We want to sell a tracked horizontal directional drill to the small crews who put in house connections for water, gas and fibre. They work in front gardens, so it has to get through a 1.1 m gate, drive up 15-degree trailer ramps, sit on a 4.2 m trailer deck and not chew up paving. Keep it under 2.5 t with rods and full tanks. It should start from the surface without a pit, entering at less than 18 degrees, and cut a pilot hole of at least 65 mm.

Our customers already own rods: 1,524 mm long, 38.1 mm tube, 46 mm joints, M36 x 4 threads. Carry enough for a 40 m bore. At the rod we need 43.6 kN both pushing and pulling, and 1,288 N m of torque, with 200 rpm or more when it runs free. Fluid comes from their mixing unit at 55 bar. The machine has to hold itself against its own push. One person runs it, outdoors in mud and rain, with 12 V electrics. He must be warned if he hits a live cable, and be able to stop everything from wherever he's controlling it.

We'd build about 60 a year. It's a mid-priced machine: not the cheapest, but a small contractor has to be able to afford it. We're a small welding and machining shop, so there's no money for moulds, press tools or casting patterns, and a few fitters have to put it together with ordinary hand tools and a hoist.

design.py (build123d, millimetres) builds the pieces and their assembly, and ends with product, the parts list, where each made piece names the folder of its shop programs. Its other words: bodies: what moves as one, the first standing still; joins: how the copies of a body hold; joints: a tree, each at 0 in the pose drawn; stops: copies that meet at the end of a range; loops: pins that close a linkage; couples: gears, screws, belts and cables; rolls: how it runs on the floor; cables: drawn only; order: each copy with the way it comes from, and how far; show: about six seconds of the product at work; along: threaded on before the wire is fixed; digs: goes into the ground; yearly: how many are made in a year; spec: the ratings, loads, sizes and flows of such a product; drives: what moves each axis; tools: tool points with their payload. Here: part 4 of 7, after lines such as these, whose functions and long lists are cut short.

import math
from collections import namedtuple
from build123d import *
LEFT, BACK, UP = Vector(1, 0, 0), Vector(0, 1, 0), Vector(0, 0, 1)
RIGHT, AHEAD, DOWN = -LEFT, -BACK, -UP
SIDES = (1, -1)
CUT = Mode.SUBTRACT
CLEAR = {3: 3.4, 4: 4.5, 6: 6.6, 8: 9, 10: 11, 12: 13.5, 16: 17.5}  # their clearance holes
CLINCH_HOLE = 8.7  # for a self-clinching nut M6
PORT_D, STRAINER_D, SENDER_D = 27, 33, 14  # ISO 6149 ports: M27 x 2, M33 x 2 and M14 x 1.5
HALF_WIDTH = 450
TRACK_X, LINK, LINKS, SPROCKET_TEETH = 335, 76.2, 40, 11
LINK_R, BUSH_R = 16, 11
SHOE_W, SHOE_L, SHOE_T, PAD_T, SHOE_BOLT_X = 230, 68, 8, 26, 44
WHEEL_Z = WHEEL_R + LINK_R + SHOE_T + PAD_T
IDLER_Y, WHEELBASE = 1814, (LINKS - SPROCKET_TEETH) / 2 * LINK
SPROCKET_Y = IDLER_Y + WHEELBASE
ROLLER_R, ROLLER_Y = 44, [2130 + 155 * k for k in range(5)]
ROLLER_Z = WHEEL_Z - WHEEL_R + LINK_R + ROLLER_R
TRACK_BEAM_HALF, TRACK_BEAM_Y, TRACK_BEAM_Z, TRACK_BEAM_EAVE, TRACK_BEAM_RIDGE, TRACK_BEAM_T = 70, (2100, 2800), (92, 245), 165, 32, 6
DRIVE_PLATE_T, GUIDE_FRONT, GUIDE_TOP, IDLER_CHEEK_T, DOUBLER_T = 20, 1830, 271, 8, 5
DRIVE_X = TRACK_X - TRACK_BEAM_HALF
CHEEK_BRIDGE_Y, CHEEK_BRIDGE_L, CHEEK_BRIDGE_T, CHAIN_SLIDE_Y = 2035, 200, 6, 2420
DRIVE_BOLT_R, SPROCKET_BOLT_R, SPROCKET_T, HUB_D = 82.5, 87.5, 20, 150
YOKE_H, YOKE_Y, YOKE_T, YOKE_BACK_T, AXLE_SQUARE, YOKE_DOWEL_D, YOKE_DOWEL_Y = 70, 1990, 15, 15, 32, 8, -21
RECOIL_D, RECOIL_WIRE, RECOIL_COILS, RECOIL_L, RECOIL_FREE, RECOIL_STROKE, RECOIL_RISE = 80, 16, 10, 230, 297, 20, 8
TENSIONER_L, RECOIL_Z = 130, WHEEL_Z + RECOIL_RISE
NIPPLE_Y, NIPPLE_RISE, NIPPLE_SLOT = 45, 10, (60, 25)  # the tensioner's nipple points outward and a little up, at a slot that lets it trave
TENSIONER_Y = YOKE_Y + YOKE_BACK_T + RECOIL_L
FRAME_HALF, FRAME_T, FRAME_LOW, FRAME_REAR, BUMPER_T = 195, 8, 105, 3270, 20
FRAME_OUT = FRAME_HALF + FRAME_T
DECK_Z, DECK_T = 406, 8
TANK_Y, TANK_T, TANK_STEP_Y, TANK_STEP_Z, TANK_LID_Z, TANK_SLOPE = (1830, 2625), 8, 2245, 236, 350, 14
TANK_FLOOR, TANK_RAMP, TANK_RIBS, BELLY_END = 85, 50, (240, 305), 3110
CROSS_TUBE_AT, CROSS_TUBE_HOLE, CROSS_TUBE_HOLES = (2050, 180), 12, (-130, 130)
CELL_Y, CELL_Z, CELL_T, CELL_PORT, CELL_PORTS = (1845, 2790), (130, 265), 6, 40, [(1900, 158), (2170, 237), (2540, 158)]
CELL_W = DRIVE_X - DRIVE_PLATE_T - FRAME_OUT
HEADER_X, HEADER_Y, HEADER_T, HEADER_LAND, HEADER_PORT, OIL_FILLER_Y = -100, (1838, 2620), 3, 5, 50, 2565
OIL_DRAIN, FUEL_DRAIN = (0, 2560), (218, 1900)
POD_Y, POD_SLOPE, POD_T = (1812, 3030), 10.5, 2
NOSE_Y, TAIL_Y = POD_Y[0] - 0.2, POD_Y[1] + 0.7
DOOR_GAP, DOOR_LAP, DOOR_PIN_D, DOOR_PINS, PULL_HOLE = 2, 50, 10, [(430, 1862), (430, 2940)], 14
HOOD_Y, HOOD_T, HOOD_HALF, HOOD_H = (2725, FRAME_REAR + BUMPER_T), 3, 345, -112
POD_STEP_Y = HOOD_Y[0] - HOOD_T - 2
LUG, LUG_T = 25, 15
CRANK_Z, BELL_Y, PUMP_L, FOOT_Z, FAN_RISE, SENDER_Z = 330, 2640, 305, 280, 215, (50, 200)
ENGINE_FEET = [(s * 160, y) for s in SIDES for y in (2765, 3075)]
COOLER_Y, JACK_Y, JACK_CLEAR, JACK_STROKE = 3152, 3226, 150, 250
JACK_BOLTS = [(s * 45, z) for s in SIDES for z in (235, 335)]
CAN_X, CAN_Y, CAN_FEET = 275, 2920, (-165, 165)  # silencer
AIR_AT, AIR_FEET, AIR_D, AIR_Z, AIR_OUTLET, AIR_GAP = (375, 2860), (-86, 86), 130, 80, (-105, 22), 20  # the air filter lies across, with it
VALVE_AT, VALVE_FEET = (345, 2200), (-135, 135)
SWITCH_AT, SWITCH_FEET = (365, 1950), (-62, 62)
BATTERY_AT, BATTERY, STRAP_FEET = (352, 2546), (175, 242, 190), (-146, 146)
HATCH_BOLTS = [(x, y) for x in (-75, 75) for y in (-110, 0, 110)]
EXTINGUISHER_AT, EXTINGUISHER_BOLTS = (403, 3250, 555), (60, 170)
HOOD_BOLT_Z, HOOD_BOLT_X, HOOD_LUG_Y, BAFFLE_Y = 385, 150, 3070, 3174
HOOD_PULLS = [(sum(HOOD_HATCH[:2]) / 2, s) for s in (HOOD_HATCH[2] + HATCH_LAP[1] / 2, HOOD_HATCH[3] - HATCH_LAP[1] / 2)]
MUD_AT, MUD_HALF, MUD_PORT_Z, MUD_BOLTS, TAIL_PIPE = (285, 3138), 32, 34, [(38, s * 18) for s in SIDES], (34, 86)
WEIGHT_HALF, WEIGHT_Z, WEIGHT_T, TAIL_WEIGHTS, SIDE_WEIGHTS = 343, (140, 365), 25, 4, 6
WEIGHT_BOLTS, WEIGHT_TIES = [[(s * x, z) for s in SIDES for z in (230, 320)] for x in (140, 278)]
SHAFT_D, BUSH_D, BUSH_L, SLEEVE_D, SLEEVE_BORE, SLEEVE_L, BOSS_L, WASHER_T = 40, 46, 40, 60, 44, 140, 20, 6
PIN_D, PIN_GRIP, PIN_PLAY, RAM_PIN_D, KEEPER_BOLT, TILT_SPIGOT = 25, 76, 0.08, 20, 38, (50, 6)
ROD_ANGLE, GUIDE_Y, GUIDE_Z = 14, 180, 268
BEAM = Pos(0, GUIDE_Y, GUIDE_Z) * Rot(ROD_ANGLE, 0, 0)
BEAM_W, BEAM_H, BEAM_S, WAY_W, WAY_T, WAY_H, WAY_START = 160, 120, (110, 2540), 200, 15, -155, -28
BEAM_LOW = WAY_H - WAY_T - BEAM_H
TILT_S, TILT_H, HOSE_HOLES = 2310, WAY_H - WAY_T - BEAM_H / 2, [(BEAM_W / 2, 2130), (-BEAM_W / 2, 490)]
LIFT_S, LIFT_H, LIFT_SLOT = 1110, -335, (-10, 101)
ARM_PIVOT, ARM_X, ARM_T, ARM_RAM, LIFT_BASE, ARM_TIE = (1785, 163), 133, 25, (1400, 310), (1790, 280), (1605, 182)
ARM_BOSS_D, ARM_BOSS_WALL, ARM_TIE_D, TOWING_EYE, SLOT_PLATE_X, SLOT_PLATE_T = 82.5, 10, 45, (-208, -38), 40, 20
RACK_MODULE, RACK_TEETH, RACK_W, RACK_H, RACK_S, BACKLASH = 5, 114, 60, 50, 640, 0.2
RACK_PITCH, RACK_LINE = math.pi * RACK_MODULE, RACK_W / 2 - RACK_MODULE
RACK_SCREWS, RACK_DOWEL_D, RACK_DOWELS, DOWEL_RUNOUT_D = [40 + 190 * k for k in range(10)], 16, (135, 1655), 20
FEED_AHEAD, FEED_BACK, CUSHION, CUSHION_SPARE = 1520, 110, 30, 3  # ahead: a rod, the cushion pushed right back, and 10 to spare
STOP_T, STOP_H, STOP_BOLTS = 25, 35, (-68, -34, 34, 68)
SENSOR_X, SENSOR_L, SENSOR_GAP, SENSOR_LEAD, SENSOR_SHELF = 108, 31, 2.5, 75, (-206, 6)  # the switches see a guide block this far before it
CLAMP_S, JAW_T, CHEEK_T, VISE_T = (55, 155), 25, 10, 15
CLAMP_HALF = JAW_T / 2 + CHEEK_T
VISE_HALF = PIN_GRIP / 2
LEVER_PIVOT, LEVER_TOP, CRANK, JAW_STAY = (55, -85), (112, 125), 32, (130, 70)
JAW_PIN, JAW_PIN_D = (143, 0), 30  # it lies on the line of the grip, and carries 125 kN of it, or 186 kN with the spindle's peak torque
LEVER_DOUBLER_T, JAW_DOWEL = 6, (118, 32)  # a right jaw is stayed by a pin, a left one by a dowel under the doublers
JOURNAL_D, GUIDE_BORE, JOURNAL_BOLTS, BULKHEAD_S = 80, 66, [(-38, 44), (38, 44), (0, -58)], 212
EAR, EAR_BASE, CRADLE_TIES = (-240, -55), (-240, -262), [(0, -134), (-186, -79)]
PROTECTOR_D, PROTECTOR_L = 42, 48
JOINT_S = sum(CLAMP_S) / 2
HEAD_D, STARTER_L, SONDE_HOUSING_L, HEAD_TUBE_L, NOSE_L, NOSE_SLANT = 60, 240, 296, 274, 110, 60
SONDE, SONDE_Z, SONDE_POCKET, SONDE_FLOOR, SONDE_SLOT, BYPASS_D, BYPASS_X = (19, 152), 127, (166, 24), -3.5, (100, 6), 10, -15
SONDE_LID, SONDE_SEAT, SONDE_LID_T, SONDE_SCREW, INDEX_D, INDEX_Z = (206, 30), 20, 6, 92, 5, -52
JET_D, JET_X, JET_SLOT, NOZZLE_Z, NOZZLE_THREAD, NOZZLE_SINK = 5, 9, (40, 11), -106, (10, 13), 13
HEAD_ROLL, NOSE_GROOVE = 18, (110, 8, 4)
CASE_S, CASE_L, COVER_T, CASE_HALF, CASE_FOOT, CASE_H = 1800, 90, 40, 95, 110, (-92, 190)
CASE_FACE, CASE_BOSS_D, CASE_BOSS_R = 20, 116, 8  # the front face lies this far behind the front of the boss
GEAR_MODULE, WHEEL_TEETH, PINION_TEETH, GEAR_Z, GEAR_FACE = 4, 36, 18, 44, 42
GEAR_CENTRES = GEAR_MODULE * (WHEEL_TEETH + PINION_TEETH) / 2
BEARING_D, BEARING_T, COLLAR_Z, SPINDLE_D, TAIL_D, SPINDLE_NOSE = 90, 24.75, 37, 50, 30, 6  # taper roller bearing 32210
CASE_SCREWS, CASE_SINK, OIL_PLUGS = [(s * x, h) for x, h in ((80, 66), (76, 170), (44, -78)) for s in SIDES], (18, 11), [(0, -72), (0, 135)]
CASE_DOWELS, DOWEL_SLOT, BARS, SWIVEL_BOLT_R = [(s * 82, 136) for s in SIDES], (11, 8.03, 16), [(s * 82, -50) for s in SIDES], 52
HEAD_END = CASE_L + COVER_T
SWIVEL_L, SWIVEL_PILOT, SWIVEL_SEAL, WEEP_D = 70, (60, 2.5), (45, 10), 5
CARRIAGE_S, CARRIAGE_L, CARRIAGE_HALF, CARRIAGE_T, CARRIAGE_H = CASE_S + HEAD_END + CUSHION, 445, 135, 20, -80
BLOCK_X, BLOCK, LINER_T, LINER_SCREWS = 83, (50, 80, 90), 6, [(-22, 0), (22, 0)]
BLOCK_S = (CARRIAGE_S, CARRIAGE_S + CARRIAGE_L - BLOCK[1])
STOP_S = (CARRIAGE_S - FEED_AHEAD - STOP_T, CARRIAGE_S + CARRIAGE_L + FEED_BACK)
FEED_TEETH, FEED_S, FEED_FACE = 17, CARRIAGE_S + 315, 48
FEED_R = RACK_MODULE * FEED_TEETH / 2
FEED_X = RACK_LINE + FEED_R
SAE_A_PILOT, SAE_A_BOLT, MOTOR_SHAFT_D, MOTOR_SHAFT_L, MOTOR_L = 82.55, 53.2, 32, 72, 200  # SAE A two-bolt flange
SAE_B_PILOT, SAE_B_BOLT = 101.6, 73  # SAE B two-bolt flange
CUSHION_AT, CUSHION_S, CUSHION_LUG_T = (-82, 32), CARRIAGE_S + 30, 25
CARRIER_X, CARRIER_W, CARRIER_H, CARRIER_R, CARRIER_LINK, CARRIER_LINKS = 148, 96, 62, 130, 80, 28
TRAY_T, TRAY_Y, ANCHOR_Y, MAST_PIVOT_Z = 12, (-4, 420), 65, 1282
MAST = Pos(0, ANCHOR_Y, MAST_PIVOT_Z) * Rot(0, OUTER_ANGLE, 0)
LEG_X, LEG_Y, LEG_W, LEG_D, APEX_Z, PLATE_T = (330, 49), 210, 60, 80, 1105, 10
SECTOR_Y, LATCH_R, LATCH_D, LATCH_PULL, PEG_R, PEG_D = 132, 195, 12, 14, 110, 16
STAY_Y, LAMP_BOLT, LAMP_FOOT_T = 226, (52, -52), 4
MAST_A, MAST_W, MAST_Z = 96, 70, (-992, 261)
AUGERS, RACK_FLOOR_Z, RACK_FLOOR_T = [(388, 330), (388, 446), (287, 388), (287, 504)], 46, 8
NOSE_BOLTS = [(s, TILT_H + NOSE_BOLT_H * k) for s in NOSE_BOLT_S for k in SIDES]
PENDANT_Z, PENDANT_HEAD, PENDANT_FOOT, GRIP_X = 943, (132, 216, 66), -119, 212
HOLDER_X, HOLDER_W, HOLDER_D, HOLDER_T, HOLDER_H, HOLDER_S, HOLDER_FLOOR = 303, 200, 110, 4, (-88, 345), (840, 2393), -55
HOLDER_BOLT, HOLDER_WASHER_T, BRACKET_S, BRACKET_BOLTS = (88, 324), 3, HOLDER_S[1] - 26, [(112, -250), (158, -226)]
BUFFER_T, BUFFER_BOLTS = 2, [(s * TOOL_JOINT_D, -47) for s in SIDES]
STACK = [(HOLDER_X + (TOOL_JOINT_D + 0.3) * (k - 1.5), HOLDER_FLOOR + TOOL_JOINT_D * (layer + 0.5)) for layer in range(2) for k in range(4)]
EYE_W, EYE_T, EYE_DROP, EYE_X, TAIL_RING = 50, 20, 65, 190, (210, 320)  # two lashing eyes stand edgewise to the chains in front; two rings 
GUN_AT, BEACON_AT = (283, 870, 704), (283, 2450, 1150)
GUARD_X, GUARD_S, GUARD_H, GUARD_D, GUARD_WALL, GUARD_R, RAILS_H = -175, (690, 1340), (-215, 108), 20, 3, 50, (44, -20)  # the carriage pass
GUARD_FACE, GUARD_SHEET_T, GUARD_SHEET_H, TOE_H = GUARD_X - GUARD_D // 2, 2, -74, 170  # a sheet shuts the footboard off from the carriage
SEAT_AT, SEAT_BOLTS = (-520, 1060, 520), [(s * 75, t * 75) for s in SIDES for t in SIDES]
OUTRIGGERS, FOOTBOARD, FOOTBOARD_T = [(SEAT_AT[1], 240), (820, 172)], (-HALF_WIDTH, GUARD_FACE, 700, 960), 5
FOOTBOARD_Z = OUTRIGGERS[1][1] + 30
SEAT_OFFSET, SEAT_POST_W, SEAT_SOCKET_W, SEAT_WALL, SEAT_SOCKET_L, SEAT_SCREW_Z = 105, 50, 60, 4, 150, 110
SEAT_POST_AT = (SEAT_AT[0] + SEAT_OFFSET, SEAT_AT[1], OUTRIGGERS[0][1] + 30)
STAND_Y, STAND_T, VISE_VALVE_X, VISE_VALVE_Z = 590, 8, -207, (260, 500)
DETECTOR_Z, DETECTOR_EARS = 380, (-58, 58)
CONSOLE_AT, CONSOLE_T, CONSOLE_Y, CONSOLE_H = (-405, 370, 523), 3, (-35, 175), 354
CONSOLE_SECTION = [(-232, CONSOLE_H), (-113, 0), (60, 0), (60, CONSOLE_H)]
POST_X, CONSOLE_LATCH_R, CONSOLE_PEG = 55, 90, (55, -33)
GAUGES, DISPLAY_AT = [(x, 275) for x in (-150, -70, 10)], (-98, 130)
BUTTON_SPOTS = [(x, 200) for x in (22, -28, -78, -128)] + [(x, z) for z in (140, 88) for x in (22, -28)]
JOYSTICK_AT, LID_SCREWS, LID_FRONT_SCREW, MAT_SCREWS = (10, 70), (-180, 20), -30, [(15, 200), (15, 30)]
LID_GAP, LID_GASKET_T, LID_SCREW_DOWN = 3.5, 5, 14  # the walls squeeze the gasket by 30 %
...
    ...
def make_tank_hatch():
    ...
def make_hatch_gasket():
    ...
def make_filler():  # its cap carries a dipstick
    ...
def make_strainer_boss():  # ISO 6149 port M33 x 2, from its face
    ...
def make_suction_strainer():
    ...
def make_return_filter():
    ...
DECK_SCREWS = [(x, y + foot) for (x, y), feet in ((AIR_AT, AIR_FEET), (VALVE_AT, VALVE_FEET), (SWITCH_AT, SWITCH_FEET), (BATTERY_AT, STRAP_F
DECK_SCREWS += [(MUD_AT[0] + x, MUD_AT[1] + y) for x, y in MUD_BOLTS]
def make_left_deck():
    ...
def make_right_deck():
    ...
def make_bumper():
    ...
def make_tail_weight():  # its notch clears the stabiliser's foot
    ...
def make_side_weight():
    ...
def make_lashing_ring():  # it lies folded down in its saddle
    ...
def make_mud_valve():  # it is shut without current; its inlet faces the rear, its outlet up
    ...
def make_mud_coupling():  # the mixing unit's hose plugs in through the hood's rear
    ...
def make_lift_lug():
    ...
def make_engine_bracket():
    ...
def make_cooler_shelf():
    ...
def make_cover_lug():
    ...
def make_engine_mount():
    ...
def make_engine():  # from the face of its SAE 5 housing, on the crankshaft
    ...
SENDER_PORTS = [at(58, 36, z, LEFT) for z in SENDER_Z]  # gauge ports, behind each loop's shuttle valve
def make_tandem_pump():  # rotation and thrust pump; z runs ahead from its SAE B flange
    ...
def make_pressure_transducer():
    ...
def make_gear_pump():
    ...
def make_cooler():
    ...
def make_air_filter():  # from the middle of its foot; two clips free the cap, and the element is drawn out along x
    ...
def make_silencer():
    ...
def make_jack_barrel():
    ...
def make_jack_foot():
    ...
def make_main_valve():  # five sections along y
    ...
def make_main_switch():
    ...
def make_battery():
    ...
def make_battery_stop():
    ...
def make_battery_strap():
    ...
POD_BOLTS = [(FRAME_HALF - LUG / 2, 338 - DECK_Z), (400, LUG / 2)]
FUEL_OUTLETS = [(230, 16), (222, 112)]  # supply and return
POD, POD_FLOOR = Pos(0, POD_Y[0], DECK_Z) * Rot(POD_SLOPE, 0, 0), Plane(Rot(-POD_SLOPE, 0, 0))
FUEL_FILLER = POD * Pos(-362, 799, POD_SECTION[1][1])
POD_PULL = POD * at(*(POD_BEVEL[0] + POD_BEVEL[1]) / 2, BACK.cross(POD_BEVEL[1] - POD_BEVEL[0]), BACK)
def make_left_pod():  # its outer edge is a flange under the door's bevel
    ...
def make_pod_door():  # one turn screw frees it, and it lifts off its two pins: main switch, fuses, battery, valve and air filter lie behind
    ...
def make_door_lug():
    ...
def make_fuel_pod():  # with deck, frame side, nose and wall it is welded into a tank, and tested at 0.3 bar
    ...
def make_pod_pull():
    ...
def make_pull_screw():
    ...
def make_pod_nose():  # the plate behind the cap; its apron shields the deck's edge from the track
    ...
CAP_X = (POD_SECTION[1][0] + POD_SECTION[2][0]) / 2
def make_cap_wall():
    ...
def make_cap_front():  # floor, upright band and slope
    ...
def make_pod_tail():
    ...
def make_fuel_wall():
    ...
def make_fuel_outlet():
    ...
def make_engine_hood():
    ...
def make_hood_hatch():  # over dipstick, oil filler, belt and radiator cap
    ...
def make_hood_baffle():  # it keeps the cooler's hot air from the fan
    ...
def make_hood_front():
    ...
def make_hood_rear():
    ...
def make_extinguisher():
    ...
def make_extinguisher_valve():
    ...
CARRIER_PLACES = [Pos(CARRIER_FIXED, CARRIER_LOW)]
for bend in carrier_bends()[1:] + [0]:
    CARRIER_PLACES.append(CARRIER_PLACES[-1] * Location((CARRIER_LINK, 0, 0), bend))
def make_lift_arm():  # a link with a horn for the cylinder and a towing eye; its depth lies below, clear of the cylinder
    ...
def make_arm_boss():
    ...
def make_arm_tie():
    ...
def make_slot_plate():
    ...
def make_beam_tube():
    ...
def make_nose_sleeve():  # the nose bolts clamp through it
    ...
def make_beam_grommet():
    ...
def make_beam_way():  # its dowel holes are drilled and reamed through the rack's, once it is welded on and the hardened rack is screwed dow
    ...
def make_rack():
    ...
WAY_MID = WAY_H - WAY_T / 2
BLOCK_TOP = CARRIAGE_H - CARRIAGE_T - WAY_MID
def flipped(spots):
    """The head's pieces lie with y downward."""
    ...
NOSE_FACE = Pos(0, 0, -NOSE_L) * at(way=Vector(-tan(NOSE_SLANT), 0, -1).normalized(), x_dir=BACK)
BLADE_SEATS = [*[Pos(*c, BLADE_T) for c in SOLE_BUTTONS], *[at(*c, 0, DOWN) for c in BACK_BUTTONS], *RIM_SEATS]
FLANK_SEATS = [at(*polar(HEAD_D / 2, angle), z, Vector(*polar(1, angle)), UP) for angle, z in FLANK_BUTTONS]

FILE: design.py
def make_holder_bracket():
    side, top = BEAM_W / 2 + 6, HOLDER_FLOOR - 8
    with BuildPart() as p:
        pad(outline((side, BEAM_LOW + 16, 5), (150, BEAM_LOW + 16, 20), (191, -230, 20), (191, -150, 15), (380, -110, 10), (380, top), (215, top), (215, HOLDER_H[0] - 2, 3), (140, HOLDER_H[0] - 2, 15),
                    (140, -200, 8), (side, -200, 5)), 15)
        holes(CLEAR[12], *BRACKET_BOLTS)
    return p.part

def make_bracket_lug():
    with BuildPart() as p:
        pad(outline((BEAM_W / 2, BEAM_LOW + 16), (150, BEAM_LOW + 16, 20), (185, -235, 20), (185, -200, 15), (BEAM_W / 2, -200)), 15)
        holes(12, *BRACKET_BOLTS)
    return p.part


def web_y(s, z):
    """Where a holder's web crosses the height z."""
    return GUIDE_Y + s / math.cos(math.radians(ROD_ANGLE)) - (z - GUIDE_Z) * tan(ROD_ANGLE)


def make_gun_ring():
    web = web_y(HOLDER_S[0], GUN_AT[2]) - GUN_AT[1]
    with BuildPart() as p:
        pad(outline((-38, -38, 37), (38, -38, 37), (38, web), (-38, web)), 4)
        holes(57, (0, 0))
    return p.part


def make_gun_head():
    return turned((0, 0), (33, 0), (33, 58), (28, 64), (28, 76), (6, 78), (4, 104), (0, 104))


def make_gun_barrel():
    with BuildPart() as p:
        grooves = [c for z in range(-165, -84, 16) for c in ((28, z), (27, z + 2), (28, z + 4))]
        revolve(half_section((0, -250), (4, -250), (4, -222), (24, -222), (28, -216), *grooves, (28, 0), (0, 0)), Axis.Z)
        bosses(8, 52, at(-26, 0, -248, LEFT))
    return p.part


def make_beacon_shelf():
    web = web_y(HOLDER_S[1], BEACON_AT[2] - 8) - BEACON_AT[1]
    with BuildPart() as p:
        pad(outline((-25, web), (25, web), (25, 22, 20), (-25, 22, 20)), 8)
        holes(CLEAR[12], (0, 0))
    return p.part


def make_beacon_pole():
    return turned((0, -25), (6, -25), (6, 0), (10, 0), (10, 8), (6, 8), (6, 128), (8, 128), (8, 160), (26, 162), (26, 188), (21, 188), (21, 196), (0, 196))


def make_beacon_lens():
    return turned((0, 196), (21, 196), (21, 188), (24, 188), (24, 215), (23, 217), (23, 240), (22, 242), (22, 266, 6), (0, 266))


# ---- Operator's place

def make_guard_hoop():
    span, height = GUARD_S[1] - GUARD_S[0], GUARD_H[1] - GUARD_H[0]
    with BuildPart() as p:
        with BuildLine():
            FilletPolyline((0, 0, 0), (0, 0, height), (span, 0, height), (span, 0, 0), radius=GUARD_R)
        sweep(annulus(GUARD_D, GUARD_D - 2 * GUARD_WALL))
    return p.part


def make_guard_rail():
    return sawn(annulus(GUARD_D, GUARD_D - 2 * GUARD_WALL), GUARD_S[1] - GUARD_S[0] - GUARD_D)


def make_guard_foot():
    return sawn(outline((-BEAM_W / 2, -35), (-BEAM_W / 2, 35), (GUARD_FACE, 20, 4), (GUARD_FACE, -20, 4)), PLATE_T)


def make_guard_sheet():  # its flange is the footboard's toe plate; its lower edge steps over the seat's arm
    (x0, x1, y0, _), (arm_y, arm_z), floor, low = FOOTBOARD, OUTRIGGERS[0], FOOTBOARD_Z + FOOTBOARD_T, GUARD_H[0] - PLATE_T
    toe, step = floor + TOE_H, arm_z + 31
    foot, top = [spot(BEAM, 0, GUARD_S[1] + GUARD_D, h) for h in (low, GUARD_SHEET_H)]
    with BuildPart() as p:
        even_fold(GUARD_SHEET_T, GUARD_SHEET_T, floor, top.Z, (x0, y0), (x1, y0), (x1, foot.Y))
        pad(outline((y0 - 1, floor), (arm_y - 32, floor, 5), (arm_y - 32, step, 5), (beam_y(step, low), step), (foot.Y, foot.Z, 10), (top.Y, top.Z, 10), (beam_y(toe, GUARD_SHEET_H), toe, 50), (y0 - 1, toe)),
            x1 - x0 + 2, at(x0 - 1, way=LEFT), Mode.INTERSECT)
        pad(outline((x0 - 1, toe - 41), (x0 + 41, toe + 1), (x0 - 1, toe + 1)), 10, at(y=y0 + 5, way=AHEAD), CUT)
    return p.part


def make_seat_arm():
    return sawn(box_section(60, 60, 4), HALF_WIDTH - BEAM_W / 2)


def make_footboard():
    x0, x1, y0, y1 = FOOTBOARD
    with BuildPart() as p:
        pad(outline((x0, y0, 2), (x1, y0, 4), (x1, y1, 4), (x0, y1, 20)), FOOTBOARD_T)
        slots(70, 10, *[Location((x, (y0 + y1) / 2 + side * 82, 0), 90) for x in range(x0 + 30, x1 - 29, 40) for side in SIDES])  # for grip, and to shed mud
    return p.part


def make_seat_socket():
    with BuildPart() as p:
        pad(box_section(SEAT_SOCKET_W, SEAT_SOCKET_W, SEAT_WALL), SEAT_SOCKET_L)
        holes(CLEAR[10], at(SEAT_SOCKET_W / 2, 0, SEAT_SCREW_Z, LEFT), depth=SEAT_WALL + 1)
    return p.part


def make_seat_post():
    return sawn(box_section(SEAT_POST_W, SEAT_POST_W, SEAT_WALL), SEAT_AT[2] - 8 - SEAT_POST_AT[2])


def make_seat_plate():
    with BuildPart() as p:
        pad(rectangle(-95, SEAT_OFFSET + 35, -95, 95, 15), 8)
        holes(CLEAR[8], *SEAT_BOLTS)
    return p.part


def make_seat():  # it faces the console
    with BuildPart() as p:
        block(-120, 120, -150, 150, 0, 85, 40)
        fillet(p.edges().group_by(Axis.Z)[-1], 22)
        block(45, 85, 146, 158, 20, 215)
        block(-120, 120, 130, 174, 204, 246, 16)  # low back rest
        holes(8, *SEAT_BOLTS, depth=16)
    return p.part


def make_valve_stand():
    root, inner, outer = -BEAM_W / 2, VISE_VALVE_X + 38, VISE_VALVE_X - 38
    with BuildPart() as p:
        pad(outline((root, 92), (root, 172), (inner, 172, 20), (inner, 683, 8), (outer, 683, 8), (outer, 120, 30)), STAND_T)
        holes(CLEAR[8], *[(VISE_VALVE_X, z) for z in (*VISE_VALVE_Z, 560)])
        holes(36, (VISE_VALVE_X, 625))
        holes(6, *[(VISE_VALVE_X, DETECTOR_Z + z) for z in DETECTOR_EARS])
    return p.part


def make_strike_detector():
    with BuildPart() as p:
        block(-16, 16, DETECTOR_EARS[0] - 9, DETECTOR_EARS[1] + 9, 0, 5, 5)
        block(-30, 30, -46, 46, 0, 35, 6)
        holes(CLEAR[6], *[(0, z) for z in DETECTOR_EARS])
    return p.part


def make_vise_valve():  # five sections, one above the other
    low, top = VISE_VALVE_Z
    with BuildPart() as p:
        block(-30, 30, 0, 55, low - 20, top + 20, 4)
        bosses(32, 45, *[at(0, 55, z, BACK) for z in range(low + 28, top, 46)])
        holes(8, *[at(0, 0, z, BACK) for z in VISE_VALVE_Z], depth=16)
    return p.part


CONSOLE_SLEEVE_Z = CONSOLE_AT[2] - 8 - SLEEVE_L


def make_console_post():
    return sawn(box_section(50, 50, 4), CONSOLE_AT[2] - 20 - TRAY_T)


def make_detent_plate():
    with BuildPart() as p:
        pad(outline((-34, -33, 10), (36, -33, 4), (48, -52, 8), (108, -40, 30), (108, 108, 90), (-34, 108, 20)), 8)
        holes(SHAFT_D + 0.3, (0, 0))
        holes(LATCH_D + 0.8, (CONSOLE_LATCH_R, 0), (0, CONSOLE_LATCH_R))
        arc_slot(math.hypot(*CONSOLE_PEG), math.degrees(math.atan2(CONSOLE_PEG[1], CONSOLE_PEG[0])), 90, PEG_D + 1)
    return p.part


CONSOLE_GLAND, CONSOLE_DRAIN, CONSOLE_SEAM = (-72, 15), (-95, 45), 24


def make_console_body():
    with BuildPart() as p:
        even_fold(CONSOLE_T, 4, -CONSOLE_Y[1] + CONSOLE_T, -CONSOLE_Y[0] - CONSOLE_T, (CONSOLE_SECTION[0][0] + 0.3, CONSOLE_H - 1), *CONSOLE_SECTION[1:3], (CONSOLE_SECTION[3][0], CONSOLE_SEAM), on=at(way=AHEAD))
        holes(SHAFT_D + 0.3, (0, 0), depth=6)
        holes(40.5, CONSOLE_GLAND, depth=6)
        holes(6, CONSOLE_DRAIN, depth=6)
        holes(3, *[(BOARD_AT[0] + x, BOARD_AT[1] + y) for x, y in BOARD_HOLES], depth=6)
    return p.part


def make_console_side():  # butt welded: the brake can't fold so deep a U
    return sawn(rectangle(CONSOLE_Y[0] + CONSOLE_T, CONSOLE_Y[1] - CONSOLE_T, CONSOLE_SEAM, CONSOLE_H), CONSOLE_T)


def console_wall():
    return outline(*[(x, z, 1 if z else 7) for x, z in CONSOLE_SECTION])


def make_console_front():
    with BuildPart() as p:
        pad(console_wall(), CONSOLE_T)
        holes(CLINCH_HOLE, *MAT_SCREWS, (LID_FRONT_SCREW, CONSOLE_H - LID_SCREW_DOWN))
    return p.part


def make_console_panel():
    with BuildPart() as p:
        pad(console_wall(), CONSOLE_T)
        holes(63.5, *GAUGES, DISPLAY_AT)
        holes(22.5, *BUTTON_SPOTS)  # IEC 60947-5-1 cut-outs
        holes(CLINCH_HOLE, *[(x, CONSOLE_H - LID_SCREW_DOWN) for x in LID_SCREWS])
    return p.part


LID_X, LID_TOP = (-240, 66), LID_GAP + CONSOLE_T


def make_console_lid():
    front, rear = CONSOLE_Y[0] - CONSOLE_T, CONSOLE_Y[1] + CONSOLE_T
    with BuildPart() as p:
        even_fold(CONSOLE_T, 3, *LID_X, (rear, -24), (rear, LID_TOP), (front, LID_TOP), (front, -24), on=at(way=LEFT))
        holes(CLEAR[6], *[at(x, rear, -LID_SCREW_DOWN, BACK) for x in LID_SCREWS], at(LID_FRONT_SCREW, front, -LID_SCREW_DOWN, AHEAD), depth=6)
        holes(40.5, JOYSTICK_AT)
    return p.part


def make_lid_gasket():
    (x0, x1), (y0, y1) = LID_X, CONSOLE_Y
    with BuildPart() as p:
        block(x0 + 2, x1 - 1, y0 + 1, y1 - 1, 0, LID_GASKET_T, 3)
        block(x0 + 20, x1 - 17, y0 + 15, y1 - 15, 0, LID_GASKET_T, 5, CUT)
    return p.part


def make_knee_mat():
    with BuildPart() as p:
        pad(outline((-95, -88, 4), (-86, -88, 2), (-86, -100, 6), (35, -100, 6), (35, 232, 6), (-45, 232, 30), (-95, 212, 12)), 10)
        holes(CLEAR[6], *MAT_SCREWS)
    return p.part


def panel_unit(neck, behind, *face):
    """A unit that a ring nut holds in a panel: z = 0 is the panel's face."""
    return turned((0, -behind), (neck / 2, -behind), (neck / 2, 0), *face)


def make_ring_nut(neck):
    return turned((neck / 2, -CONSOLE_T - 6), (neck / 2 + 4, -CONSOLE_T - 6), (neck / 2 + 4, -CONSOLE_T), (neck / 2, -CONSOLE_T))


def make_gauge():
    return panel_unit(63, 32, (35, 0), (35, 5), (31, 7), (29, 5), (0, 5))


def make_stop_button():
    return panel_unit(22, 45, (15, 0), (15, 14), (9, 14), (9, 20), (20, 20), (20, 30, 6), (0, 32))


def make_key_switch():
    return panel_unit(22, 45, (15, 0), (14, 12), (4, 12), (4, 30), (0, 30))


def make_push_button():
    return panel_unit(22, 45, (15, 0), (15, 10), (11, 10), (11, 13), (0, 13))


def make_rotary_switch():
    with BuildPart() as p:
        add(panel_unit(22, 45, (15, 0), (15, 10), (0, 10)))
        block(-4, 4, -13, 13, 10, 26, 3)  # handle
    return p.part


def make_throttle_knob():
    return panel_unit(22, 40, (15, 0), (15, 8), (12, 8), (11, 26, 2), (0, 26))


def make_display():
    return panel_unit(63, 40, (36, 0), (36, 6), (29, 8), (29, 6), (0, 6))


def make_alarm():
    return panel_unit(22, 40, (15, 0), (15, 12), (3, 12), (3, 8), (0, 8))


def make_joystick():
    return panel_unit(40, 55, (30, 0), (30, 6), (22, 16), (24, 22), (14, 32), (8, 44), (14, 56), (17, 100, 12), (0, 104))


def make_cable_gland():  # its seal has a hole for each cable
    return turned((15, -12), (20, -12), (20, 0), (25, 0), (25, 22), (18, 28), (15, 28))


def make_board_spacer():
    with BuildPart() as p:
        pad(hexagon(5.5), SPACER_L)
        bosses(3, CONSOLE_T, at(way=DOWN))
        holes(3, (0, 0, SPACER_L), depth=7)
    return p.part


def make_controller_board():
    with BuildPart() as p:
        pad(rectangle(-BOARD[0] / 2, BOARD[0] / 2, -BOARD[1] / 2, BOARD[1] / 2, BOARD_R), BOARD_T)
        holes(3.2, *BOARD_HOLES)
    return p.part


# ---- Places of the assembly

OUT = {1: LEFT, -1: RIGHT}
TRACK = {s: at(s * TRACK_X, IDLER_Y, WHEEL_Z, LEFT) for s in SIDES}
SEAT_SOCKET = Pos(SEAT_POST_AT) * Pos((SEAT_SOCKET_W - SEAT_POST_W) / 2 - SEAT_WALL, 0)  # its screw presses the post against the outer wall
SHOES = [TRACK[s] * link * at(y=-LINK_R, way=AHEAD, x_dir=UP) for s in SIDES for link in TRACK_LINKS]
HEAD, CONSOLE = BEAM * at(y=CASE_S, way=BACK), Pos(CONSOLE_AT)
JOYSTICK, GLAND = CONSOLE * Pos(*JOYSTICK_AT, CONSOLE_H + LID_TOP), CONSOLE * at(*CONSOLE_GLAND, 0, DOWN)
HOLDERS = [BEAM * Pos(HOLDER_X, HOLDER_S[0]), BEAM * Location((HOLDER_X, HOLDER_S[1], 0), 180)]
FRAME_PIVOTS = [ARM_PIVOT, (TILT_AT.Y, TILT_AT.Z)]
LIFT_X = ARM_X + ARM_T / 2
LIFT_WAY = Vector(0, ARM_RAM[0] - LIFT_BASE[0], ARM_RAM[1] - LIFT_BASE[1]).normalized()
LIFT_PLACE = at(LIFT_X, *LIFT_BASE, LIFT_WAY)
CLAMP_PLACES = [BEAM * at(-LEVER_TOP[0], s, LEVER_TOP[1], LEFT) for s in CLAMP_S]
BREAKOUT_PLACE = BEAM * at(EAR_BASE[0], CLAMP_S[1], EAR_BASE[1], UP, BACK)
CUSHION_PLACE = BEAM * at(CUSHION_AT[0], CUSHION_S, CUSHION_AT[1], BACK)
CARRIER = [BEAM * at(CARRIER_X, way=LEFT) * place for place in CARRIER_PLACES]
ENGINE, PUMP = at(0, BELL_Y, CRANK_Z, BACK), at(0, BELL_Y, CRANK_Z, AHEAD)
STRAINER, MUD_INLET = Pos(*STRAINER_AT, TANK_STEP_Z + STRAINER_BOSS[2]), HEAD * Pos(0, 0, HEAD_END + SWIVEL_L)
OUTLETS = [at(-x, POD_STEP_Y - 3, DECK_Z + z, BACK) for x, z in FUEL_OUTLETS]
MUD_VALVE, DETECTOR = Pos(*MUD_AT, DECK_Z), at(VISE_VALVE_X, STAND_Y - STAND_T, DETECTOR_Z, AHEAD)
PULLS = [POD_PULL, *[BEAM * Pos(*c, HOOD_H + POD_T) for c in HOOD_PULLS]]
PLUG_SEATS = [*[HEAD * at(*c, CASE_FACE, DOWN) for c in flipped(OIL_PLUGS)], at(*OIL_DRAIN, TANK_FLOOR, DOWN), at(-FUEL_DRAIN[0], FUEL_DRAIN[1], DECK_Z - DECK_T, DOWN)]
SHELVES = [BEAM * Location((SENSOR_X, STOP_S[0] + STOP_T + SENSOR_LEAD, 0), 0), BEAM * Location((-SENSOR_X, STOP_S[1] - SENSOR_LEAD, 0), 180)]
SENSORS = [shelf * at(z=WAY_MID + BLOCK_TOP - BLOCK[2] - SENSOR_GAP, way=DOWN) for shelf in SHELVES]
AIR_FILTER, SILENCER = Pos(*AIR_AT, DECK_Z), at(-CAN_X, CAN_Y, DECK_Z + 70, BACK)
TOOTH_LEAD = math.degrees(((RACK_S + RACK_PITCH - FEED_S) % RACK_PITCH - RACK_PITCH / 2) / FEED_R)
FEED_SHAFTS = [BEAM * Location((s * FEED_X, FEED_S, CARRIAGE_H), 90 + s * (90 - TOOTH_LEAD)) for s in SIDES]
FEED_MOTORS = [BEAM * Location((s * FEED_X, FEED_S, CARRIAGE_H), -90 * s) for s in SIDES]
ROTARY_SHAFT = HEAD * Pos(0, -GEAR_CENTRES, HEAD_END)
ROTARY_MOTOR = ROTARY_SHAFT * Rot(0, 0, 180)
FEED_PINIONS, DRIVE_PINION = [place * Pos(0, 0, -MOTOR_SHAFT_L - 1) for place in FEED_SHAFTS], HEAD * Pos(0, -GEAR_CENTRES, GEAR_Z)
BEARINGS = [HEAD * at(z=COLLAR_Z, way=DOWN), HEAD * Pos(0, 0, CASE_L)]
RODS = [BEAM * at(0, JOINT_S, 0, BACK)] + [BEAM * at(x, HOLDER_S[0] + HOLDER_T + BUFFER_T + PROTECTOR_L, h, BACK) for x, h in STACK]
SONDE_S = JOINT_S - STARTER_L - SONDE_HOUSING_L
NOSE, HOUSING = BEAM * at(0, SONDE_S - HEAD_TUBE_L, 0, BACK, UP) * Rot(0, 0, HEAD_ROLL), BEAM * at(0, SONDE_S, 0, BACK, DOWN) * Rot(0, 0, HEAD_ROLL)
BUTTONS = [*[NOSE * NOSE_FACE * seat for seat in BLADE_SEATS], *[NOSE * seat for seat in FLANK_SEATS]]
SONDE_COVER, NOZZLE = HOUSING * at(SONDE_SEAT, 0, SONDE_Z, LEFT, UP), NOSE * at(JET_X, 0, NOZZLE_Z, DOWN)
AUGER_PLACES = [Location((x, y, RACK_FLOOR_Z + RACK_FLOOR_T), 20) for x, y in AUGERS]
LATCHES = [MAST * at(0, MAST_W / 2, LATCH_R, BACK), CONSOLE * at(CONSOLE_LATCH_R, 0, -39, UP, AHEAD)]
GUIDE, FRONT_JOURNAL = BEAM * at(0, CLAMP_S[0] - VISE_HALF, 0, AHEAD), BEAM * at(0, CLAMP_S[0] + VISE_HALF, 0, BACK, RIGHT)
PENDANT, CAPS = Pos(0, LEG_Y, PENDANT_Z), [Pos(s * CAP_X, NOSE_Y - POD_T, DECK_Z) for s in SIDES]
REAR_JOURNAL = BEAM * at(0, BULKHEAD_S + VISE_T, 0, AHEAD)
LINK_PINS = [(s * LEVER_PIVOT[0], LEVER_PIVOT[1] - s * CRANK) for s in SIDES]
GUIDE_BLOCKS = [BEAM * at(s * BLOCK_X, start + BLOCK[1] / 2, WAY_MID, OUT[s], BACK * s) for start in BLOCK_S for s in SIDES]
LAMP = Pos(LAMP_BOLT[0], STAY_Y + PLATE_T, MAST_PIVOT_Z + LAMP_BOLT[1])
MAST_SLEEVE_Y = ANCHOR_Y + MAST_W / 2 + PLATE_T + 0.5
SLEEVES = [*[at(s * (FRAME_HALF - 0.5), *ARM_PIVOT, OUT[-s]) for s in SIDES], *[BEAM * at(x, CARRIAGE_S, h, BACK) for x, h in BARS],
           at(0, MAST_SLEEVE_Y, MAST_PIVOT_Z, BACK), Pos(*CONSOLE_AT[:2], CONSOLE_SLEEVE_Z)]
TILT_SLEEVES = [at(s * (FRAME_HALF - 0.5), TILT_AT.Y, TILT_AT.Z, OUT[-s]) for s in SIDES]
BUSHES = [*[place * end for place in SLEEVES for end in (at(), at(z=SLEEVE_L, way=DOWN))], *TILT_SLEEVES]
KEEPERS = [at(FRAME_OUT + BOSS_L, y, z, LEFT) for y, z in FRAME_PIVOTS]
SHAFT_ENDS = [*[at(s * (ARM_X + ARM_T), LIFT_AT.Y, LIFT_AT.Z, OUT[s]) for s in SIDES],
              at(0, MAST_SLEEVE_Y + SLEEVE_L + 0.5, MAST_PIVOT_Z, BACK), at(*CONSOLE_AT[:2], CONSOLE_SLEEVE_Z - 0.5, DOWN)]
BAR_ENDS = [BEAM * at(x, CARRIAGE_S + SLEEVE_L + CUSHION, h, BACK) for x, h in BARS]
PIVOT_PINS = [*[BEAM * at(s * LEVER_PIVOT[0], c + VISE_HALF, LEVER_PIVOT[1], AHEAD) for c in CLAMP_S for s in SIDES], *[BEAM * at(x, CLAMP_S[1] + VISE_HALF, h, AHEAD) for x, h in (EAR, EAR_BASE)],
              *[at(LIFT_X - VISE_HALF, y, z, LEFT) for y, z in (LIFT_BASE, ARM_RAM)]]
RAM_PINS = [BEAM * at(s * x, c + CLAMP_HALF, h, AHEAD) for (x, h), sides in ((LEVER_TOP, SIDES), (JAW_STAY, [-1])) for c in CLAMP_S for s in sides]
JAW_GRIP = {1: CLAMP_HALF + LEVER_DOUBLER_T, -1: CLAMP_HALF}
JAW_PINS = {s: [BEAM * at(s * JAW_PIN[0], c + JAW_GRIP[s], JAW_PIN[1], AHEAD) for c in CLAMP_S] for s in SIDES}
COVER_LUGS = [at(POD_BOLTS[0][0], NOSE_Y, DECK_Z + POD_BOLTS[0][1], BACK), at(POD_BOLTS[1][0], TAIL_Y, DECK_Z + LUG / 2, AHEAD),
              *[at(s * (HOOD_HALF - HOOD_T), HOOD_LUG_Y, DECK_Z + LUG / 2, OUT[-s]) for s in SIDES]]


def standing(side, y, t, z=0):
    """A plate from y to y + t, drawn for the left side and turned over for the right."""
    return at(0, y + t, z, AHEAD) if side > 0 else at(0, y, z, BACK, RIGHT)


def leaning(side, x, y, angle):
    """A tube that stands on the tray and leans toward the middle."""
    return Location((side * x, y, TRAY_T), 90 + 90 * side) * Rot(0, angle, 0)


def on_panel(x, z):
    return CONSOLE * at(x, CONSOLE_Y[1], z, BACK)


def on_front(x, z):
    return CONSOLE * at(x, CONSOLE_Y[0], z, AHEAD)


LID_SEATS = [on_front(LID_FRONT_SCREW, CONSOLE_H - LID_SCREW_DOWN), *[on_panel(x, CONSOLE_H - LID_SCREW_DOWN) for x in LID_SCREWS]]
MAT_SEATS = [on_front(*c) for c in MAT_SCREWS]


def placed(piece, *places):
    return [place * piece for place in places]


if __name__ == "__main__":
    assembly = Compound(children=[
        at(FRAME_HALF, way=LEFT) * make_left_frame_side(),  # Left frame side-1
        at(-FRAME_OUT, way=LEFT) * make_right_frame_side(),  # Right frame side-1
        at(FRAME_HALF, way=LEFT) * make_window_grommet(),  # Window grommet-1
        make_tank_tub(),  # Tank tub-1
        make_tank_lid(),  # Tank lid-1
        make_header_cover(),  # Header cover-1
        at(HEADER_X - HEADER_T, way=LEFT) * make_header_wall(),  # Header wall-1
        *placed(make_tank_rib(), *[Pos(0, TANK_Y[0] + TANK_T, z) for z in TANK_RIBS]),  # Tank rib
        Pos(0, 0, FRAME_LOW + 5) * make_belly_plate(),  # Belly plate-1
        Pos(0, 0, DECK_Z - DECK_T) * make_left_deck(),  # Left deck-1
        at(z=DECK_Z, way=DOWN, x_dir=RIGHT) * make_right_deck(),  # Right deck-1
        at(y=FRAME_REAR + BUMPER_T, way=AHEAD) * make_bumper(),  # Bumper-1
        *placed(make_tail_weight(), *[standing(1, HOOD_Y[1] + k * WEIGHT_T, WEIGHT_T) for k in range(TAIL_WEIGHTS)]),  # Tail weight
        *placed(make_side_weight(), *[standing(s, HOOD_Y[1] - (k + 1) * WEIGHT_T, WEIGHT_T) for s in SIDES for k in range(SIDE_WEIGHTS)]),  # Side weight
        *placed(make_hex_bolt(16, 120), *[at(x, HOOD_Y[1] + TAIL_WEIGHTS * WEIGHT_T, z, BACK) for x, z in WEIGHT_BOLTS]),  # Weight bolt
        *placed(make_hex_bolt(16, 280), *[at(x, HOOD_Y[1] + TAIL_WEIGHTS * WEIGHT_T, z, BACK) for x, z in WEIGHT_TIES]),  # Tie bolt
        *placed(make_lock_nut(16), *[at(x, HOOD_Y[1] - SIDE_WEIGHTS * WEIGHT_T, z, AHEAD) for x, z in WEIGHT_TIES]),  # Tie nut
        *placed(make_lashing_ring(), *[at(s * TAIL_RING[0], HOOD_Y[1] + TAIL_WEIGHTS * WEIGHT_T, TAIL_RING[1], BACK) for s in SIDES]),  # Lashing ring
        MUD_VALVE * make_mud_valve(),  # Mud valve-1
        MUD_VALVE * at(0, MUD_HALF, MUD_PORT_Z, BACK) * make_mud_coupling(),  # Mud coupling-1
        at(ARM_X, *LIFT_BASE, LEFT) * make_lift_lug(),  # Lift lug-1
        *placed(make_shaft_boss(), *[at(x, y, z, LEFT) for y, z in FRAME_PIVOTS for x in pair(FRAME_OUT, BOSS_L)]),  # Shaft boss
        *placed(make_engine_bracket(), *[Location((x, y, FOOT_Z - 52), 0 if x > 0 else 180) for x, y in ENGINE_FEET]),  # Engine bracket
        Pos(0, COOLER_Y, CRANK_Z - 8) * make_cooler_shelf(),  # Cooler shelf-1
        *placed(make_cover_lug(), *COVER_LUGS),  # Cover lug
        *placed(make_side_cell(), *[at(x, sum(CELL_Y) / 2, sum(CELL_Z) / 2, LEFT) * Rot(0, 0, turn) for x in pair(FRAME_OUT, CELL_W) for turn in (0, 180)]),  # Side cell
        at(-FRAME_HALF, *CROSS_TUBE_AT, LEFT) * make_cross_tube(),  # Cross tube-1
        *placed(make_drive_plate(), *[at(x, IDLER_Y, WHEEL_Z, LEFT) for x in pair(DRIVE_X - DRIVE_PLATE_T, DRIVE_PLATE_T)]),  # Drive plate

        *placed(make_track_beam(), *[at(s * TRACK_X, TRACK_BEAM_Y[1], 0, AHEAD) for s in SIDES]),  # Track beam
        *placed(make_tensioner_wall(), *[at(s * TRACK_X, TENSIONER_Y + TENSIONER_L + 12, 0, AHEAD) for s in SIDES]),  # Tensioner wall
        *placed(make_idler_cheek(), *[at(x, way=LEFT) for x in pair(TRACK_X + TRACK_BEAM_HALF, IDLER_CHEEK_T)]),  # Idler cheek
        *placed(make_cheek_doubler(), *[at(x, way=LEFT) for x in pair(TRACK_X + TRACK_BEAM_HALF + IDLER_CHEEK_T, DOUBLER_T)]),  # Cheek doubler
        *placed(make_cheek_bridge(), *[Pos(s * TRACK_X, CHEEK_BRIDGE_Y, TRACK_BEAM_Z[1]) for s in SIDES]),  # Cheek bridge
        *placed(make_chain_slide(), *[at(s * TRACK_X - 10, CHAIN_SLIDE_Y, TRACK_BEAM_Z[1], LEFT) for s in SIDES]),  # Chain slide
        *placed(make_yoke_rail(), *[at(s * (TRACK_X + k * (TRACK_BEAM_HALF - 5)), GUIDE_FRONT + 5, WHEEL_Z + z, BACK) for s in SIDES for k in SIDES for z in (-YOKE_H / 2 - 10, YOKE_H / 2 + 10.5)]),  # Yoke rail
        POD * make_fuel_pod(),  # Fuel pod-1
        POD * make_left_pod(),  # Left pod-1
        POD * make_pod_door(),  # Pod door-1
        *placed(make_door_lug(), *[Pos(*c, DECK_Z) for c in DOOR_PINS]),  # Door lug
        *placed(make_dowel(DOOR_PIN_D, 20), *[Pos(*c, DECK_Z - DECK_T) for c in DOOR_PINS]),  # Door pin
        *placed(make_pod_pull(), *PULLS),  # Pod pull
        *placed(make_pull_screw(), *PULLS),  # Pull screw
        *placed(make_pod_nose(), *[standing(s, NOSE_Y - POD_T, POD_T, DECK_Z) for s in SIDES]),  # Pod nose
        *placed(make_cap_wall(), *CAPS),  # Cap wall
        *placed(make_cap_front(), *CAPS),  # Cap front
        *placed(make_pod_tail(), *[standing(s, TAIL_Y, POD_T, DECK_Z) for s in SIDES]),  # Pod tail
        standing(-1, POD_STEP_Y - 6, 3, DECK_Z) * make_fuel_wall(),  # Fuel wall-1
        *placed(make_fuel_outlet(), *OUTLETS),  # Fuel outlet
        *placed(make_filler(), OIL_FILLER, FUEL_FILLER),  # Filler
        STRAINER * make_strainer_boss(),  # Strainer boss-1
        STRAINER * make_suction_strainer(),  # Suction strainer-1
        STRAINER * make_port_ring(STRAINER_D),  # Strainer ring-1
        HATCH * make_hatch_gasket(),  # Hatch gasket-1
        HATCH * Pos(0, 0, 2) * make_tank_hatch(),  # Tank hatch-1
        *placed(make_hex_bolt(8, 16), *[HATCH * Pos(*b, 7) for b in HATCH_BOLTS], *[OIL_FILTER * Pos(*b, 8) for b in FILTER_BOLTS]),  # Tank bolt
        OIL_FILTER * make_return_filter(),  # Return filter-1

        *placed(make_travel_motor(), *[at(s * DRIVE_X, SPROCKET_Y, WHEEL_Z, OUT[s]) for s in SIDES]),  # Travel motor
        *placed(make_travel_hub(), *[at(s * DRIVE_X, SPROCKET_Y, WHEEL_Z, OUT[s]) for s in SIDES]),  # Travel hub
        *placed(make_hex_bolt(12, 35), *[at(s * (DRIVE_X - DRIVE_PLATE_T), SPROCKET_Y + y, WHEEL_Z + z, OUT[-s]) for s in SIDES for y, z in circle_of(DRIVE_BOLT_R, 6)]),  # Drive bolt
        *placed(make_sprocket(), *[TRACK[s] * Pos(WHEELBASE, 0, -SPROCKET_T / 2) for s in SIDES]),  # Sprocket
        *placed(make_cap_screw(10, 35), *[at(s * (TRACK_X + SPROCKET_T / 2), SPROCKET_Y + y, WHEEL_Z + z, OUT[s]) for s in SIDES for y, z in circle_of(SPROCKET_BOLT_R, 8)]),  # Sprocket screw
        *placed(make_roller_axle(), *[at(s * TRACK_X, y, ROLLER_Z, LEFT) for s in SIDES for y in ROLLER_Y]),  # Roller axle
        *placed(make_roller_shell(), *[at(s * TRACK_X, y, ROLLER_Z, LEFT) for s in SIDES for y in ROLLER_Y]),  # Roller shell
        *placed(make_hex_bolt(16, 160), *[at(s * (TRACK_X + TRACK_BEAM_HALF), y, ROLLER_Z, OUT[s]) for s in SIDES for y in ROLLER_Y]),  # Roller bolt
        *placed(make_idler(), *TRACK.values()),  # Idler
        *placed(make_idler_axle(), *TRACK.values()),  # Idler axle
        *placed(make_yoke_leg(), *[TRACK[s] * Pos(0, 0, z) for s in SIDES for z in pair(YOKE_HALF, YOKE_T)]),  # Yoke leg
        *placed(make_dowel(YOKE_DOWEL_D, YOKE_H), *[TRACK[s] * at(YOKE_DOWEL_Y, -YOKE_H / 2, z + YOKE_T / 2, BACK) for s in SIDES for z in pair(YOKE_HALF, YOKE_T)]),  # Yoke dowel
        *placed(make_yoke_back(), *[at(s * TRACK_X, YOKE_Y + YOKE_BACK_T, WHEEL_Z, AHEAD) for s in SIDES]),  # Yoke back
        *placed(make_recoil_spring(), *[at(s * TRACK_X, TENSIONER_Y - RECOIL_L, RECOIL_Z, BACK) for s in SIDES]),  # Recoil spring
        *placed(make_tensioner(), *[at(s * TRACK_X, TENSIONER_Y, RECOIL_Z, BACK, Vector(s, 0, tan(NIPPLE_RISE))) for s in SIDES]),  # Tensioner
        *placed(make_lock_nut(16), *[at(s * TRACK_X, YOKE_Y, RECOIL_Z, AHEAD) for s in SIDES]),  # Recoil nut
        *placed(make_track_chain(), *TRACK.values()),  # Track chain
        *placed(make_track_shoe(), *SHOES),  # Track shoe
        *placed(make_track_pad(), *[shoe * Pos(0, 0, SHOE_T) for shoe in SHOES]),  # Track pad

        *placed(make_engine_mount(), *[Pos(x, y, FOOT_Z - 40) for x, y in ENGINE_FEET]),  # Engine mount
        ENGINE * make_engine(),  # Engine-1
        *placed(make_hex_bolt(10, 25), *[Pos(x, y, FOOT_Z + 12) for x, y in ENGINE_FEET]),  # Engine bolt
        PUMP * make_tandem_pump(),  # Tandem pump-1
        *placed(make_cap_screw(12, 35), *[PUMP * Pos(s * SAE_B_BOLT, 0, 16) for s in SIDES]),  # Pump screw
        *placed(make_pressure_transducer(), *[PUMP * place for place in SENDER_PORTS]),  # Pressure transducer
        PUMP * Pos(0, 0, PUMP_L) * make_gear_pump(),  # Gear pump-1
        *placed(make_cap_screw(8, 25), *[PUMP * Pos(s * 45, 0, PUMP_L + 10) for s in SIDES]),  # Gear pump screw
        Pos(0, COOLER_Y, CRANK_Z) * make_cooler(),  # Cooler-1
        *placed(make_hex_bolt(8, 20), *[at(s * 110, COOLER_Y, CRANK_Z - 8, DOWN) for s in SIDES]),  # Cooler bolt
        AIR_FILTER * make_air_filter(),  # Air filter-1
        SILENCER * make_silencer(),  # Silencer-1
        Pos(*VALVE_AT, DECK_Z) * make_main_valve(),  # Main valve-1
        Pos(*SWITCH_AT, DECK_Z) * make_main_switch(),  # Main switch-1
        Pos(*BATTERY_AT, DECK_Z) * make_battery(),  # Battery-1
        *placed(make_battery_stop(), *[at(BATTERY_AT[0] + x, BATTERY_AT[1], DECK_Z, LEFT) for x in pair(BATTERY[0] / 2 + 0.3, DECK_T)]),  # Battery stop
        Pos(*BATTERY_AT, DECK_Z) * make_battery_strap(),  # Battery strap-1
        *placed(make_hex_bolt(8, 16), *[Pos(-CAN_X, CAN_Y + y, DECK_Z + 4) for y in CAN_FEET], *[Pos(*c, DECK_Z + t) for c, t in zip(DECK_SCREWS, (4, 4, 8, 8, 5, 5, 2, 2, 6, 6))]),  # Deck bolt
        Pos(0, JACK_Y) * make_jack_barrel(),  # Jack barrel-1
        Pos(0, JACK_Y) * make_jack_foot(),  # Jack foot-1
        *placed(make_hex_bolt(12, 40), *[at(x, FRAME_REAR + BUMPER_T, z, BACK) for x, z in JACK_BOLTS]),  # Jack bolt
        make_engine_hood(),  # Engine hood-1
        at(0, HOOD_Y[0], DECK_Z, AHEAD) * make_hood_front(),  # Hood front-1
        at(0, HOOD_Y[1] + HOOD_T, DECK_Z, AHEAD) * make_hood_rear(),  # Hood rear-1
        at(0, BAFFLE_Y + HOOD_T, DECK_Z, AHEAD) * make_hood_baffle(),  # Hood baffle-1
        BEAM * Pos(0, 0, HOOD_H) * make_hood_hatch(),  # Hood hatch-1
        *placed(make_hex_bolt(8, 16), *[lug * at(z=-t, way=DOWN) for lug, t in zip(COVER_LUGS, (POD_T, POD_T, HOOD_T, HOOD_T))],
                *[at(s * HOOD_BOLT_X, HOOD_Y[1] + HOOD_T, HOOD_BOLT_Z, BACK) for s in SIDES]),  # Cover bolt
        Pos(EXTINGUISHER_AT) * make_extinguisher(),  # Extinguisher-1
        Pos(EXTINGUISHER_AT) * Pos(0, 0, 244) * make_extinguisher_valve(),  # Extinguisher valve-1
        *placed(make_hex_bolt(6, 12), *[at(HOOD_HALF - HOOD_T, EXTINGUISHER_AT[1], EXTINGUISHER_AT[2] + z, RIGHT) for z in EXTINGUISHER_BOLTS]),  # Extinguisher bolt

        *placed(make_bearing_sleeve(), *SLEEVES),  # Bearing sleeve
        *placed(make_tilt_sleeve(), *TILT_SLEEVES),  # Tilt sleeve
        *placed(make_pivot_bush(), *BUSHES),  # Pivot bush
        *placed(make_frame_shaft(), *[at(-FRAME_OUT - BOSS_L, y, z, LEFT) for y, z in FRAME_PIVOTS]),  # Frame shaft
        at(-ARM_X - ARM_T, LIFT_AT.Y, LIFT_AT.Z, LEFT) * make_lift_shaft(),  # Lift shaft-1
        *placed(make_end_washer(), *SHAFT_ENDS),  # End washer
        *placed(make_hex_bolt(12, 30), *[end * Pos(0, 0, WASHER_T) for end in SHAFT_ENDS + KEEPERS]),  # Shaft bolt
        *placed(make_shaft_keeper(), *KEEPERS),  # Shaft keeper
        *placed(make_hex_bolt(8, 20), *[keeper * Pos(0, KEEPER_BOLT, WASHER_T) for keeper in KEEPERS]),  # Keeper bolt
        *placed(make_pivot_pin(), *PIVOT_PINS),  # Pivot pin
        *placed(make_ram_pin(), *RAM_PINS),  # Ram pin
        *placed(make_doubler_pin(), *JAW_PINS[1]),  # Doubler pin
        *placed(make_jaw_pin(), *JAW_PINS[-1]),  # Jaw pin
        *placed(make_pin_screw(12), *[JAW_PINS[s][k] * Pos(0, 0, 2 * JAW_GRIP[s]) for k in range(len(CLAMP_S)) for s in SIDES]),  # Jaw screw
        *placed(make_pin_screw(10), *[pin * Pos(0, 0, PIN_GRIP) for pin in PIVOT_PINS], *[pin * Pos(0, 0, 2 * CLAMP_HALF) for pin in RAM_PINS]),  # Pin screw
        *placed(make_lift_arm(), *[at(x, *ARM_PIVOT, LEFT) for x in pair(ARM_X, ARM_T)]),  # Lift arm
        *placed(make_arm_boss(), *[at(s * (ARM_X + ARM_T), *ARM_PIVOT, OUT[s]) for s in SIDES]),  # Arm boss
        at(-ARM_X, *ARM_TIE, LEFT) * make_arm_tie(),  # Arm tie-1
        LIFT_PLACE * make_barrel(LIFT_RAM),  # Lift barrel-1
        LIFT_PLACE * make_piston_rod(LIFT_RAM),  # Lift rod-1

        BEAM * at(0, BEAM_S[0], TILT_H, BACK) * make_beam_tube(),  # Beam tube-1
        *placed(make_nose_sleeve(), *[BEAM * at(-BEAM_W / 2, s, h, LEFT) for s, h in NOSE_BOLTS]),  # Nose sleeve
        *placed(make_beam_grommet(), *[BEAM * at(x, s, TILT_H, LEFT * x) for x, s in HOSE_HOLES]),  # Beam grommet
        BEAM * Pos(0, 0, WAY_H) * make_beam_way(),  # Beam way-1
        *placed(make_slot_plate(), *[BEAM * at(x, LIFT_S, LIFT_H, LEFT) for x in pair(SLOT_PLATE_X, SLOT_PLATE_T)]),  # Slot plate
        BEAM * Pos(0, RACK_S, WAY_H) * make_rack(),  # Rack-1
        *placed(make_sunk_screw(10, 60), *[BEAM * Pos(0, RACK_S + s, WAY_H + RACK_H) for s in RACK_SCREWS]),  # Rack screw
        *placed(make_dowel(RACK_DOWEL_D, 60), *[BEAM * Pos(0, RACK_S + s, WAY_H - WAY_T) for s in RACK_DOWELS]),  # Rack dowel
